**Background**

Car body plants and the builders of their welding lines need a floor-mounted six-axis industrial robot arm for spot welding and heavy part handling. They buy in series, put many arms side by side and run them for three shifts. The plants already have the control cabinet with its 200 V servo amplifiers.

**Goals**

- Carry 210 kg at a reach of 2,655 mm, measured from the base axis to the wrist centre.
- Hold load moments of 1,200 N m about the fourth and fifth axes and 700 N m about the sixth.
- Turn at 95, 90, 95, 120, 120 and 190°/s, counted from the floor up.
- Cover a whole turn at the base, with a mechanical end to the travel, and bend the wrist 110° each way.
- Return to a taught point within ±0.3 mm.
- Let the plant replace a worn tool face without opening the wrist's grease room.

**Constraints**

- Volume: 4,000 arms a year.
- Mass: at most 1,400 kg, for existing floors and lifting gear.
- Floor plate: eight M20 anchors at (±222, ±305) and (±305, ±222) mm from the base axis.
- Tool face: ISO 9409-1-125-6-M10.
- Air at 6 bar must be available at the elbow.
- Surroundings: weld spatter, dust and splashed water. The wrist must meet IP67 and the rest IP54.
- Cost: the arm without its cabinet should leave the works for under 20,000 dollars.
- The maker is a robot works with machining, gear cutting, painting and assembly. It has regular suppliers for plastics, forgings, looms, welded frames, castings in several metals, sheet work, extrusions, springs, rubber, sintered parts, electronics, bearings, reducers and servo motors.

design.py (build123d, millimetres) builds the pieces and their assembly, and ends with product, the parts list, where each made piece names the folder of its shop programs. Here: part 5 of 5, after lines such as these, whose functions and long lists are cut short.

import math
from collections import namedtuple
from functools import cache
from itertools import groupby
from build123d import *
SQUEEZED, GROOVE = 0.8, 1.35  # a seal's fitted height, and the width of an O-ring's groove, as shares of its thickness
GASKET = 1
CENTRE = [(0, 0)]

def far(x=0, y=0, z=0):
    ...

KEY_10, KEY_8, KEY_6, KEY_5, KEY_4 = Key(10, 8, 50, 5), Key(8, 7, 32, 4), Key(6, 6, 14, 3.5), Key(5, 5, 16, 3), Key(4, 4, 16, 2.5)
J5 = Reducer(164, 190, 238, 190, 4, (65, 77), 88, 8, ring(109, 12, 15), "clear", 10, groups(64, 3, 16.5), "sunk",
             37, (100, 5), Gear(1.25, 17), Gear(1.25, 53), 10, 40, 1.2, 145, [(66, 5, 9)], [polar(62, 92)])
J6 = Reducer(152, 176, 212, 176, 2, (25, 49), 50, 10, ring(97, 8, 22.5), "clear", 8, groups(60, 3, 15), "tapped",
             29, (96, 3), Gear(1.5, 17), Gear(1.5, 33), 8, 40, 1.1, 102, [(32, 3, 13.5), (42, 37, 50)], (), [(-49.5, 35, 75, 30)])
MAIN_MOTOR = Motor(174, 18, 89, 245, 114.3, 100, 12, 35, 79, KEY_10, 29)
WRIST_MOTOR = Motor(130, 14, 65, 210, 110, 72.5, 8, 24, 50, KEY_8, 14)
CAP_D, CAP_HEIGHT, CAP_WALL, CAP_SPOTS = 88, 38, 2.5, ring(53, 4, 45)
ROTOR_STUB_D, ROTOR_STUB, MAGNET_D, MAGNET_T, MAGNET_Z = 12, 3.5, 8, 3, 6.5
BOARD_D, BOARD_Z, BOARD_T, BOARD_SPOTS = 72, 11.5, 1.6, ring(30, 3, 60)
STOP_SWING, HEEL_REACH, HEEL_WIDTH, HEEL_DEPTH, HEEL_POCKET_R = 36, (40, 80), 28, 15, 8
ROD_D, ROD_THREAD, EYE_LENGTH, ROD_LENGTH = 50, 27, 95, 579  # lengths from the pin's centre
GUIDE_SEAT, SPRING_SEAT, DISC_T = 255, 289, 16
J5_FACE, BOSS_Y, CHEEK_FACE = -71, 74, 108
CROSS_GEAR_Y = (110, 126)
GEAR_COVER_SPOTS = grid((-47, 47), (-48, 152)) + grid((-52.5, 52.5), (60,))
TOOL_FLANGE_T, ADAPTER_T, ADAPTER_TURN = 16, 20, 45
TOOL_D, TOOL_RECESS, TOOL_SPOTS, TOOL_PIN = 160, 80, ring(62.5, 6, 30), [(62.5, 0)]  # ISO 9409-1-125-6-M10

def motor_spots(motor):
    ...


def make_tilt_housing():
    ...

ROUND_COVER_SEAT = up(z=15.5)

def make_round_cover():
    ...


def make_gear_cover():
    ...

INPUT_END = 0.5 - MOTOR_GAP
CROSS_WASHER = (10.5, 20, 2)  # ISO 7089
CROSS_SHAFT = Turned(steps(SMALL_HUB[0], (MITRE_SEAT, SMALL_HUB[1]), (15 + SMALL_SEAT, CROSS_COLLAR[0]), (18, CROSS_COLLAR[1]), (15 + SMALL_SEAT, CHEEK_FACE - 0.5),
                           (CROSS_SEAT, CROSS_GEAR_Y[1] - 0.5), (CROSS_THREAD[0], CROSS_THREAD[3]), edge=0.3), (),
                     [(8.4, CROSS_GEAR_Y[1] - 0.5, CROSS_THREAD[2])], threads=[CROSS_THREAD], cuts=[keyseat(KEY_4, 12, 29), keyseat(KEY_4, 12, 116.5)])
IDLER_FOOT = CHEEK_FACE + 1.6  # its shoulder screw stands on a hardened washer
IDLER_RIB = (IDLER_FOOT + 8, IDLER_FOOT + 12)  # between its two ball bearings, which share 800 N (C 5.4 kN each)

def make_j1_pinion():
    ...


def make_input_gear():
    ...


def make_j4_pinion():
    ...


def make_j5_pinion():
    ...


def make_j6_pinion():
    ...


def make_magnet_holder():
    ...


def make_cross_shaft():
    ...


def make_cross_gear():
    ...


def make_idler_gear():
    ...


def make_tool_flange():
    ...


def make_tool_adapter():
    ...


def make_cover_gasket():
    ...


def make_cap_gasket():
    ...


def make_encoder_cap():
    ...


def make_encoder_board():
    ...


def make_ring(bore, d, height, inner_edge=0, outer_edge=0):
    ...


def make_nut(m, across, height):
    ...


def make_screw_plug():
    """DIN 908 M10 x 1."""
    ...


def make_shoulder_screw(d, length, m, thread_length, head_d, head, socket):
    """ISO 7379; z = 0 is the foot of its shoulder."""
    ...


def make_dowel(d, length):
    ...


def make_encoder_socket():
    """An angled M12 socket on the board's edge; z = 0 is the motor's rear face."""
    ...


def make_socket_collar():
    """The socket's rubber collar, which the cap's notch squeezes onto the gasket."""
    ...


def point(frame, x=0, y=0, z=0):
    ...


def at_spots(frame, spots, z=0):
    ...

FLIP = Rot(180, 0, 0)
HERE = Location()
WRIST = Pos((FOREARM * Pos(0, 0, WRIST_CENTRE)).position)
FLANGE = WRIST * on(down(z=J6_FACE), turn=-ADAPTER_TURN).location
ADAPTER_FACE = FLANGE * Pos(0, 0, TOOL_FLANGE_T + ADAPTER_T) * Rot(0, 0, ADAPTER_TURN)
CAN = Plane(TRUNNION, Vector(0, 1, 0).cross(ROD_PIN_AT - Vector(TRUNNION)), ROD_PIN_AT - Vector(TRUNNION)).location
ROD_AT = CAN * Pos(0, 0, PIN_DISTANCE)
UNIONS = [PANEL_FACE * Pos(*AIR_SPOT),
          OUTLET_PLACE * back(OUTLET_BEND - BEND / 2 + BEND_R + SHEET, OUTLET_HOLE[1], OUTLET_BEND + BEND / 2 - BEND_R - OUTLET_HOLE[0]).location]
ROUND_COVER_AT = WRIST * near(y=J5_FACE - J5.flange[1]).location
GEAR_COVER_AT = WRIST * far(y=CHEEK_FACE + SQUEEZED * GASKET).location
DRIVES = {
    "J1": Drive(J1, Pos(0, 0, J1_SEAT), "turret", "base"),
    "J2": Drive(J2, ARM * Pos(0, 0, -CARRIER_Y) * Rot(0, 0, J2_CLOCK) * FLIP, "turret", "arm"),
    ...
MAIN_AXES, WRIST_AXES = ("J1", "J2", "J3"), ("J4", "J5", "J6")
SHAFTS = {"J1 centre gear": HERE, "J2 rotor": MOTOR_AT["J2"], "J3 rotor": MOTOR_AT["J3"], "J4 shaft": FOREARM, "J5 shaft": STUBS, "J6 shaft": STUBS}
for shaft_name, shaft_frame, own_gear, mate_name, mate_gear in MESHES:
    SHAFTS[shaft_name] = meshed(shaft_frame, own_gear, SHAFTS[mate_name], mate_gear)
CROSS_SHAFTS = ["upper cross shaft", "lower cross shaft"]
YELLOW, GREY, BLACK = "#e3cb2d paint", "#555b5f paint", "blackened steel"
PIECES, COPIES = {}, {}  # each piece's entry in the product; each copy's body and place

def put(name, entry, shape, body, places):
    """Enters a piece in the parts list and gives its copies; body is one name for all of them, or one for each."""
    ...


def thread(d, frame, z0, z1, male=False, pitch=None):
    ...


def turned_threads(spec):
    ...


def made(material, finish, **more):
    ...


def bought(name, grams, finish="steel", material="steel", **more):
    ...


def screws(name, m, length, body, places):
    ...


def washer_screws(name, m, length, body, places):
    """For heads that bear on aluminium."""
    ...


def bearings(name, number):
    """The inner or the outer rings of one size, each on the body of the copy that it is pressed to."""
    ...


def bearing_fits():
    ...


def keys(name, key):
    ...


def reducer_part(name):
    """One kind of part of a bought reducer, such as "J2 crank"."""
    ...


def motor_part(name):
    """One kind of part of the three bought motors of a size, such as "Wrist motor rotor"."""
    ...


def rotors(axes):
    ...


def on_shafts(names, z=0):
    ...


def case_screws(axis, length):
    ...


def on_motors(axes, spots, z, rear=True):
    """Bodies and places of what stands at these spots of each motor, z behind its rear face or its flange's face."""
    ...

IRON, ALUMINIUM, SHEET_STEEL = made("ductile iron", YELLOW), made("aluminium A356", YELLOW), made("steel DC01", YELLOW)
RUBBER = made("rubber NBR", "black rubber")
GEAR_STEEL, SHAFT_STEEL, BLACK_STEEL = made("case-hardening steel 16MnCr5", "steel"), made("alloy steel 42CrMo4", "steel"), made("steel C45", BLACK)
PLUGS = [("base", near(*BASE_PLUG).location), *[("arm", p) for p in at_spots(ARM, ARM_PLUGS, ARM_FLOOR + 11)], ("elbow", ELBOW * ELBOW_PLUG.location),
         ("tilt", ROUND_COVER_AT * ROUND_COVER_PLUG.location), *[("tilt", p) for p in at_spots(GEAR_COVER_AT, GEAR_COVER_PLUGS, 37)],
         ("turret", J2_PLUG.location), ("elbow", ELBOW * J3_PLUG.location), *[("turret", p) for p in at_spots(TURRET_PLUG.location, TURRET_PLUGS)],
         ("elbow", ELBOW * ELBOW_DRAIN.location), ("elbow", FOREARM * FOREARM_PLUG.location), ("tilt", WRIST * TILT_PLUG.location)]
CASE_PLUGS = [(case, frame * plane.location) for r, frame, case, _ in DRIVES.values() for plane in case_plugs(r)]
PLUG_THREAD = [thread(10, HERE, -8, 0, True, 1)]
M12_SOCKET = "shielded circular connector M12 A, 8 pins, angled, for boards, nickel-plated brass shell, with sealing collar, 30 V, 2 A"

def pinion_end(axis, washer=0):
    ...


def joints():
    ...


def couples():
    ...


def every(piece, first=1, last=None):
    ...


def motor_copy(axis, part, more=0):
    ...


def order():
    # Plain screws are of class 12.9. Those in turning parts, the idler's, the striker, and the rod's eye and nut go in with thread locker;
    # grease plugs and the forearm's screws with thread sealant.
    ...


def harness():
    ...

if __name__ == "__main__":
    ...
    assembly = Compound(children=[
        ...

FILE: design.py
        *put("Cross shaft", {**SHAFT_STEEL, "threads": turned_threads(CROSS_SHAFT)}, make_cross_shaft(), CROSS_SHAFTS, on_shafts(CROSS_SHAFTS)),  # Cross shaft
        *put("Cross gear", GEAR_STEEL, make_cross_gear(), CROSS_SHAFTS, on_shafts(CROSS_SHAFTS)),  # Cross gear
        *put("Cross gear washer", {"bought": "ISO7089 M10", "finish": BLACK}, make_ring(*CROSS_WASHER), CROSS_SHAFTS,
             on_shafts(CROSS_SHAFTS, CROSS_GEAR_Y[1])),  # Cross gear washer
        *put("Cross gear nut", bought("thin hexagon nut ISO 8675 M10x1, class 05", 5.5, BLACK, threads=[thread(10, HERE, 0, 5, pitch=1)]), make_nut(10, 16, 5),
             CROSS_SHAFTS, on_shafts(CROSS_SHAFTS, CROSS_GEAR_Y[1] + CROSS_WASHER[2])),  # Cross gear nut
        *put("Idler washer", bought("hardened washer 10.5 x 18 x 1.6", 2.1), make_ring(10.5, 18, IDLER_FOOT - CHEEK_FACE), "tilt",
             SHAFTS["idler"] * Pos(0, 0, CHEEK_FACE)),  # Idler washer
        *put("Idler gear", GEAR_STEEL, make_idler_gear(), "idler", SHAFTS["idler"]),  # Idler gear
        *put("Idler spacer", bought("ground spacer ring 12.1 x 16 x 4", 2.7), make_ring(12.1, 16, 4), "tilt",
             SHAFTS["idler"] * Pos(0, 0, IDLER_RIB[0])),  # Idler spacer
        *put("Idler screw", bought("shoulder screw ISO 7379 12 x 20, M10", 40, BLACK, threads=[thread(10, HERE, -16, 0, True)]),
             make_shoulder_screw(12, 20, 10, 16, 18, 8, 6), "tilt", SHAFTS["idler"] * Pos(0, 0, IDLER_FOOT)),  # Idler screw
        *put("Tilt housing", ALUMINIUM, make_tilt_housing(), "tilt", WRIST),  # Tilt housing
        *put("Round cover", ALUMINIUM, make_round_cover(), "tilt", ROUND_COVER_AT),  # Round cover
        *washer_screws("Round cover screw", 8, 45, "tilt", at_spots(ROUND_COVER_AT * ROUND_COVER_SEAT.location, J5.case_spots)),  # Round cover screw
        *put("Cover gasket", RUBBER, make_cover_gasket(), "tilt", WRIST * far(y=CHEEK_FACE).location),  # Cover gasket
        *put("Gear cover", ALUMINIUM, make_gear_cover(), "tilt", GEAR_COVER_AT),  # Gear cover
        *screws("Gear cover screw", 6, 40, "tilt", at_spots(GEAR_COVER_AT, GEAR_COVER_SPOTS, 29)),  # Gear cover screw
        *case_screws("J6", 40),  # J6 case screw
        *put("Tool flange", BLACK_STEEL, make_tool_flange(), "flange", FLANGE),  # Tool flange
        *screws("Flange screw", 8, 20, "flange", at_spots(FLANGE, J6.carrier_spots, 7)),  # Flange screw
        *put("Tool adapter", BLACK_STEEL, make_tool_adapter(), "flange", FLANGE * Pos(0, 0, TOOL_FLANGE_T)),  # Tool adapter
        *screws("Adapter screw", 10, 25, "flange", at_spots(FLANGE, TOOL_SPOTS, TOOL_FLANGE_T + 9.5)),  # Adapter screw
        *put("Tool dowel", {"bought": "ISO2338 10x30", "finish": BLACK}, make_dowel(10, 30), "flange",
             at_spots(FLANGE, TOOL_PIN, 2) + at_spots(ADAPTER_FACE, TOOL_PIN, -14)),  # Tool dowel
        *put("Grease plug", bought("screw plug DIN 908 M10x1", 7, BLACK, threads=PLUG_THREAD), make_screw_plug(), [p[0] for p in PLUGS],
             [p[1] for p in PLUGS]),  # Grease plug
        *put("Reducer plug", bought("screw plug DIN 908 M10x1, zinc-plated", 7, "zinc steel", threads=PLUG_THREAD), make_screw_plug(),
             [p[0] for p in CASE_PLUGS], [p[1] for p in CASE_PLUGS]),  # Reducer plug
        # Motors, their pinions and their encoders
        *motor_part("Main motor housing"),  # Main motor housing
        *motor_part("Main motor stator"),  # Main motor stator
        *motor_part("Main motor rotor"),  # Main motor rotor
        *motor_part("Main motor brake"),  # Main motor brake
        *motor_part("Main motor bearing"),  # Main motor bearing
        *motor_part("Main motor O-ring"),  # Main motor O-ring
        *motor_part("Wrist motor housing"),  # Wrist motor housing
        *motor_part("Wrist motor stator"),  # Wrist motor stator
        *motor_part("Wrist motor rotor"),  # Wrist motor rotor
        *motor_part("Wrist motor brake"),  # Wrist motor brake
        *motor_part("Wrist motor bearing"),  # Wrist motor bearing
        *motor_part("Wrist motor O-ring"),  # Wrist motor O-ring
        *screws("Main motor screw", 12, 35, *on_motors(MAIN_AXES, motor_spots(MAIN_MOTOR), MAIN_MOTOR.flange, rear=False)),  # Main motor screw
        *screws("Wrist motor screw", 8, 25, *on_motors(WRIST_AXES, motor_spots(WRIST_MOTOR), WRIST_MOTOR.flange, rear=False)),  # Wrist motor screw
        *put("J1 pinion", GEAR_STEEL, make_j1_pinion(), "J1 rotor", SHAFTS["J1 rotor"]),  # J1 pinion
        *put("Input gear", GEAR_STEEL, make_input_gear(), rotors(MAIN_AXES[1:]), on_shafts(rotors(MAIN_AXES[1:]))),  # Input gear
        *put("J4 pinion", GEAR_STEEL, make_j4_pinion(), "J4 rotor", SHAFTS["J4 rotor"]),  # J4 pinion
        *put("J5 pinion", GEAR_STEEL, make_j5_pinion(), "J5 rotor", SHAFTS["J5 rotor"]),  # J5 pinion
        *put("J6 pinion", GEAR_STEEL, make_j6_pinion(), "J6 rotor", SHAFTS["J6 rotor"]),  # J6 pinion
        *put("J1 pinion washer", bought("large washer 8.4 x 45 x 4", 48), make_ring(8.4, 45, 4), "J1 rotor", pinion_end("J1")),  # J1 pinion washer
        *put("Wrist pinion washer", bought("large washer 8.4 x 30 x 3", 15), make_ring(8.4, 30, 3), rotors(WRIST_AXES[1:]),
             [pinion_end(a) for a in WRIST_AXES[1:]]),  # Wrist pinion washer
        *screws("J1 pinion screw", 8, 20, "J1 rotor", pinion_end("J1", 4)),  # J1 pinion screw
        *screws("Input gear screw", 8, 60, rotors(MAIN_AXES[1:]), [p * FLIP for p in on_shafts(rotors(MAIN_AXES[1:]), INPUT_END)]),  # Input gear screw
        *screws("J4 pinion screw", 8, 50, "J4 rotor", pinion_end("J4", -10)),  # J4 pinion screw
        *screws("J5 pinion screw", 8, 40, "J5 rotor", pinion_end("J5", 3)),  # J5 pinion screw
        *screws("J6 pinion screw", 8, 20, "J6 rotor", pinion_end("J6", 3)),  # J6 pinion screw
        *put("Magnet holder", made("brass C360", "brass"), make_magnet_holder(), rotors(DRIVES), on_motors(DRIVES, CENTRE, 0)[1]),  # Magnet holder
        *put("Encoder magnet", bought(f"diametrically magnetised NdFeB disc N35SH, {MAGNET_D} x {MAGNET_T}", 1.1, "chrome"),
             make_ring(0, MAGNET_D, MAGNET_T), rotors(DRIVES), on_motors(DRIVES, CENTRE, MAGNET_Z)[1]),  # Encoder magnet
        *put("Encoder board", made("FR4", "green"), make_encoder_board(), *on_motors(DRIVES, CENTRE, BOARD_Z)),  # Encoder board
        *screws("Board screw", 3, 8, *on_motors(DRIVES, BOARD_SPOTS, BOARD_Z + BOARD_T)),  # Board screw
        *put("Encoder socket", bought(M12_SOCKET, 22, "chrome", "brass"), make_encoder_socket(), *on_motors(DRIVES, CENTRE, 0)),  # Encoder socket
        *put("Socket collar", bought(M12_SOCKET, 2.7, "black rubber", "rubber NBR"), make_socket_collar(), *on_motors(DRIVES, CENTRE, 0)),  # Socket collar
        *put("Cap gasket", RUBBER, make_cap_gasket(), *on_motors(DRIVES, CENTRE, 0)),  # Cap gasket
        *put("Encoder cap", made("PBT-GF30", "#c0282d plastic"), make_encoder_cap(), *on_motors(DRIVES, CENTRE, SQUEEZED * GASKET)),  # Encoder cap
        *screws("Encoder cap screw", 4, 10, *on_motors(DRIVES, CAP_SPOTS, 3 + SQUEEZED * GASKET)),  # Encoder cap screw
        # Reducers
        *reducer_part("J1 reducer case"),  # J1 reducer case
        *reducer_part("J1 reducer carrier"),  # J1 reducer carrier
        *reducer_part("J1 cycloid disc"),  # J1 cycloid disc
        *reducer_part("J1 crank"),  # J1 crank
        *reducer_part("J1 spur gear"),  # J1 spur gear
        *reducer_part("J1 main bearing"),  # J1 main bearing
        *reducer_part("J1 oil seal"),  # J1 oil seal
        *reducer_part("J1 O-ring"),  # J1 O-ring
        *reducer_part("J1 face O-ring"),  # J1 face O-ring
        *reducer_part("J2 reducer case"),  # J2 reducer case
        *reducer_part("J2 reducer carrier"),  # J2 reducer carrier
        *reducer_part("J2 cycloid disc"),  # J2 cycloid disc
        *reducer_part("J2 crank"),  # J2 crank
        *reducer_part("J2 spur gear"),  # J2 spur gear
        *reducer_part("J2 main bearing"),  # J2 main bearing
        *reducer_part("J2 oil seal"),  # J2 oil seal
        *reducer_part("J2 O-ring"),  # J2 O-ring
        *reducer_part("J2 face O-ring"),  # J2 face O-ring
        *reducer_part("J3 reducer case"),  # J3 reducer case
        *reducer_part("J3 reducer carrier"),  # J3 reducer carrier
        *reducer_part("J3 cycloid disc"),  # J3 cycloid disc
        *reducer_part("J3 crank"),  # J3 crank
        *reducer_part("J3 spur gear"),  # J3 spur gear
        *reducer_part("J3 main bearing"),  # J3 main bearing
        *reducer_part("J3 oil seal"),  # J3 oil seal
        *reducer_part("J3 O-ring"),  # J3 O-ring
        *reducer_part("J3 face O-ring"),  # J3 face O-ring
        *reducer_part("J4 reducer case"),  # J4 reducer case
        *reducer_part("J4 reducer carrier"),  # J4 reducer carrier
        *reducer_part("J4 cycloid disc"),  # J4 cycloid disc
        *reducer_part("J4 crank"),  # J4 crank
        *reducer_part("J4 spur gear"),  # J4 spur gear
        *reducer_part("J4 main bearing"),  # J4 main bearing
        *reducer_part("J4 oil seal"),  # J4 oil seal
        *reducer_part("J4 O-ring"),  # J4 O-ring
        *reducer_part("J4 face O-ring"),  # J4 face O-ring
        *reducer_part("J5 reducer case"),  # J5 reducer case
        *reducer_part("J5 reducer carrier"),  # J5 reducer carrier
        *reducer_part("J5 cycloid disc"),  # J5 cycloid disc
        *reducer_part("J5 crank"),  # J5 crank
        *reducer_part("J5 spur gear"),  # J5 spur gear
        *reducer_part("J5 main bearing"),  # J5 main bearing
        *reducer_part("J5 oil seal"),  # J5 oil seal
        *reducer_part("J5 O-ring"),  # J5 O-ring
        *reducer_part("J5 face O-ring"),  # J5 face O-ring
        *reducer_part("J6 reducer case"),  # J6 reducer case
        *reducer_part("J6 reducer carrier"),  # J6 reducer carrier
        *reducer_part("J6 cycloid disc"),  # J6 cycloid disc
        *reducer_part("J6 crank"),  # J6 crank
        *reducer_part("J6 spur gear"),  # J6 spur gear
        *reducer_part("J6 main bearing"),  # J6 main bearing
        *reducer_part("J6 oil seal"),  # J6 oil seal
        *reducer_part("J6 O-ring"),  # J6 O-ring
        *reducer_part("J6 face O-ring"),  # J6 face O-ring
        # Ball bearings and keys
        *bearings("Bearing 6820 inner ring", 6820),  # Bearing 6820 inner ring
        *bearings("Bearing 6820 outer ring", 6820),  # Bearing 6820 outer ring
        *bearings("Bearing 6012 inner ring", 6012),  # Bearing 6012 inner ring
        *bearings("Bearing 6012 outer ring", 6012),  # Bearing 6012 outer ring
        *bearings("Bearing 6807 inner ring", 6807),  # Bearing 6807 inner ring
        *bearings("Bearing 6807 outer ring", 6807),  # Bearing 6807 outer ring
        *bearings("Bearing 6802 inner ring", 6802),  # Bearing 6802 inner ring
        *bearings("Bearing 6802 outer ring", 6802),  # Bearing 6802 outer ring
        *bearings("Bearing 6010 inner ring", 6010),  # Bearing 6010 inner ring
        *bearings("Bearing 6010 outer ring", 6010),  # Bearing 6010 outer ring
        *bearings("Bearing 6805 inner ring", 6805),  # Bearing 6805 inner ring
        *bearings("Bearing 6805 outer ring", 6805),  # Bearing 6805 outer ring
        *bearings("Bearing 6002 inner ring", 6002),  # Bearing 6002 inner ring
        *bearings("Bearing 6002 outer ring", 6002),  # Bearing 6002 outer ring
        *bearings("Bearing 6816 inner ring", 6816),  # Bearing 6816 inner ring
        *bearings("Bearing 6816 outer ring", 6816),  # Bearing 6816 outer ring
        *bearings("Bearing 6902 inner ring", 6902),  # Bearing 6902 inner ring
        *bearings("Bearing 6902 outer ring", 6902),  # Bearing 6902 outer ring
        *bearings("Bearing 6302 inner ring", 6302),  # Bearing 6302 inner ring
        *bearings("Bearing 6302 outer ring", 6302),  # Bearing 6302 outer ring
        *bearings("Bearing 6001 inner ring", 6001),  # Bearing 6001 inner ring
        *bearings("Bearing 6001 outer ring", 6001),  # Bearing 6001 outer ring
        *keys("Key 8x32", KEY_8),  # Key 8x32
        *keys("Key 6x14", KEY_6),  # Key 6x14
        *keys("Key 5x16", KEY_5),  # Key 5x16
        *keys("Key 4x16", KEY_4),  # Key 4x16
    ])

    bodies = {"base": []}
    for copy_name, (body_name, _) in COPIES.items():
        bodies.setdefault(body_name, []).append(copy_name)

    product = {
        "name": "FANUC R-2000iB/210F six-axis industrial robot",
        "yearly": 4000,
        "pieces": PIECES,
        "bodies": bodies,
        "joins": [
            ["Cable tube-1", "Base-1", "press"], ["Tube seal-1", "Turret-1", "press"], ["Tilt seal-1", "Tilt housing-1", "press"],
            ["Tube liner-1", "Cable tube-1", "press"], ["J1 wheel-1", "Centre gear-1", "press"], ["Stub bearing-1", "J5 stub shaft-1", "press"],
            *[[name, "Forearm-1", "press"] for name in every("Shaft seal")],
            # Dowels in steel are a light drive fit, m6 in H7, drawn at their nominal size
            ["Tool dowel-1", "Tool flange-1", "press"], ["Tool dowel-2", "Tool adapter-1", "press"],
            ["Wrist dowel-1", "J4 reducer carrier-1", "press"], ["Wrist dowel-2", "J5 reducer carrier-1", "press"],
            ["Shaft guide-1", "J6 shaft-1", "glue"], ["Rating plate-1", "Base-1", "glue"],
            *[[name, "Balancer can-1", "press"] for name in every("Trunnion bearing")], *[[name, "Rod eye-1", "press"] for name in every("Eye bearing")],
            *[[gear, shaft, "press"] for gear, shaft in zip(every("Large mitre gear"), ("J5 stub shaft-1", "J5 input shaft-1"))],
            *[[gear, shaft, "press"] for gear, shaft in zip(every("Small mitre gear"), ("J6 stub shaft-1", *every("Cross shaft"), "J6 input shaft-1"))],
            *[[f"{axis} wheel-1", f"{axis} shaft-1", "press"] for axis in WRIST_AXES],
            *[[holder, motor_copy(axis, "rotor"), "glue"] for holder, axis in zip(every("Magnet holder"), DRIVES)],
            *[[magnet, holder, "glue"] for magnet, holder in zip(every("Encoder magnet"), every("Magnet holder"))],
            *[[socket, board, "solder"] for socket, board in zip(every("Encoder socket"), every("Encoder board"))],
            *bearing_fits(),
        ],
        "joints": joints(),
        "loops": [{"between": ["rod", "arm"], "at": point(ROD_AT), "axis": [0, 1, 0]}],
        "couples": couples(),
        "followers": [{"joint": "stop swing", "between": ["Striker screw-1", "Turret-1"], "pushed": True}],
        "stops": [{"joint": "stop swing", "at": end, "between": ["J1 stop-1", "Base-1"]} for end in (-STOP_SWING, STOP_SWING)],
        "springs": [{"copy": name, "from": ["can", point(CAN, z=SPRING_SEAT)], "to": ["rod", point(ROD_AT, z=seat - ROD_LENGTH)]} for name,
                    seat in (("Outer spring-1", 0), ("Inner spring-1", 6))],
        # Rated: stall torque (30 or 12 N m) x ratio (188, 261, 220, 143, 150, 94) x 0.85, or less where more gears lie between. Peak: what the reducer allows.
        # The J6 motor turns with J4 as well as with J5
        "drives": [{"joint": axis, "by": [motor_copy(axis, "stator"), motor_copy(axis, "rotor")], "rated": rated, "peak": peak, "speed": speed, "brake": True,
                   **more}
                   for axis, rated, peak, speed, more in (("J1", 4500, 11000, 95, {}), ("J2", 6650, 14000, 90, {}), ("J3", 5600, 11000, 95, {}),
                                                          ("J4", 1320, 3300, 120, {}), ("J5", 1350, 3000, 120, {"with": "J4"}),
                                                          ("J6", 800, 1700, 190, {"with": "J5"}))],
        "tools": [{"on": "Tool adapter-1", "at": point(ADAPTER_FACE), "payload_kg": 210}],
        "harnesses": [harness()],
        "order": order(),
        "show": [{"move": {"J2": 60, "J3": 60}, "seconds": 1.2},
                 {"move": {"J1": 40, "J2": 95, "J3": 60, "J5": 35}, "seconds": 1.2},
                 {"move": {"J1": 0, "J2": 55, "J3": 75, "J4": 90, "J5": 130, "J6": 90}, "seconds": 1.4},
                 {"move": {"J1": -55, "J2": 85, "J3": 70, "J4": 180, "J5": 165, "J6": 240}, "seconds": 1.4},
                 {"move": {"J1": 0, "J2": 0, "J3": 0, "J4": 0, "J5": 0, "J6": 0}, "seconds": 2}],
        "stands": False,
        "mounted": ["Base-1"],
        "spec": {"grams": 1240000, "mates": [["Tool adapter-1", "PCD 125"]], "volts": 200,
                 "flows": [{"of": "air", "bar": 6, "in": point(UNIONS[0], z=20), "out": point(UNIONS[1], z=20), "bore": 5}]},
    }
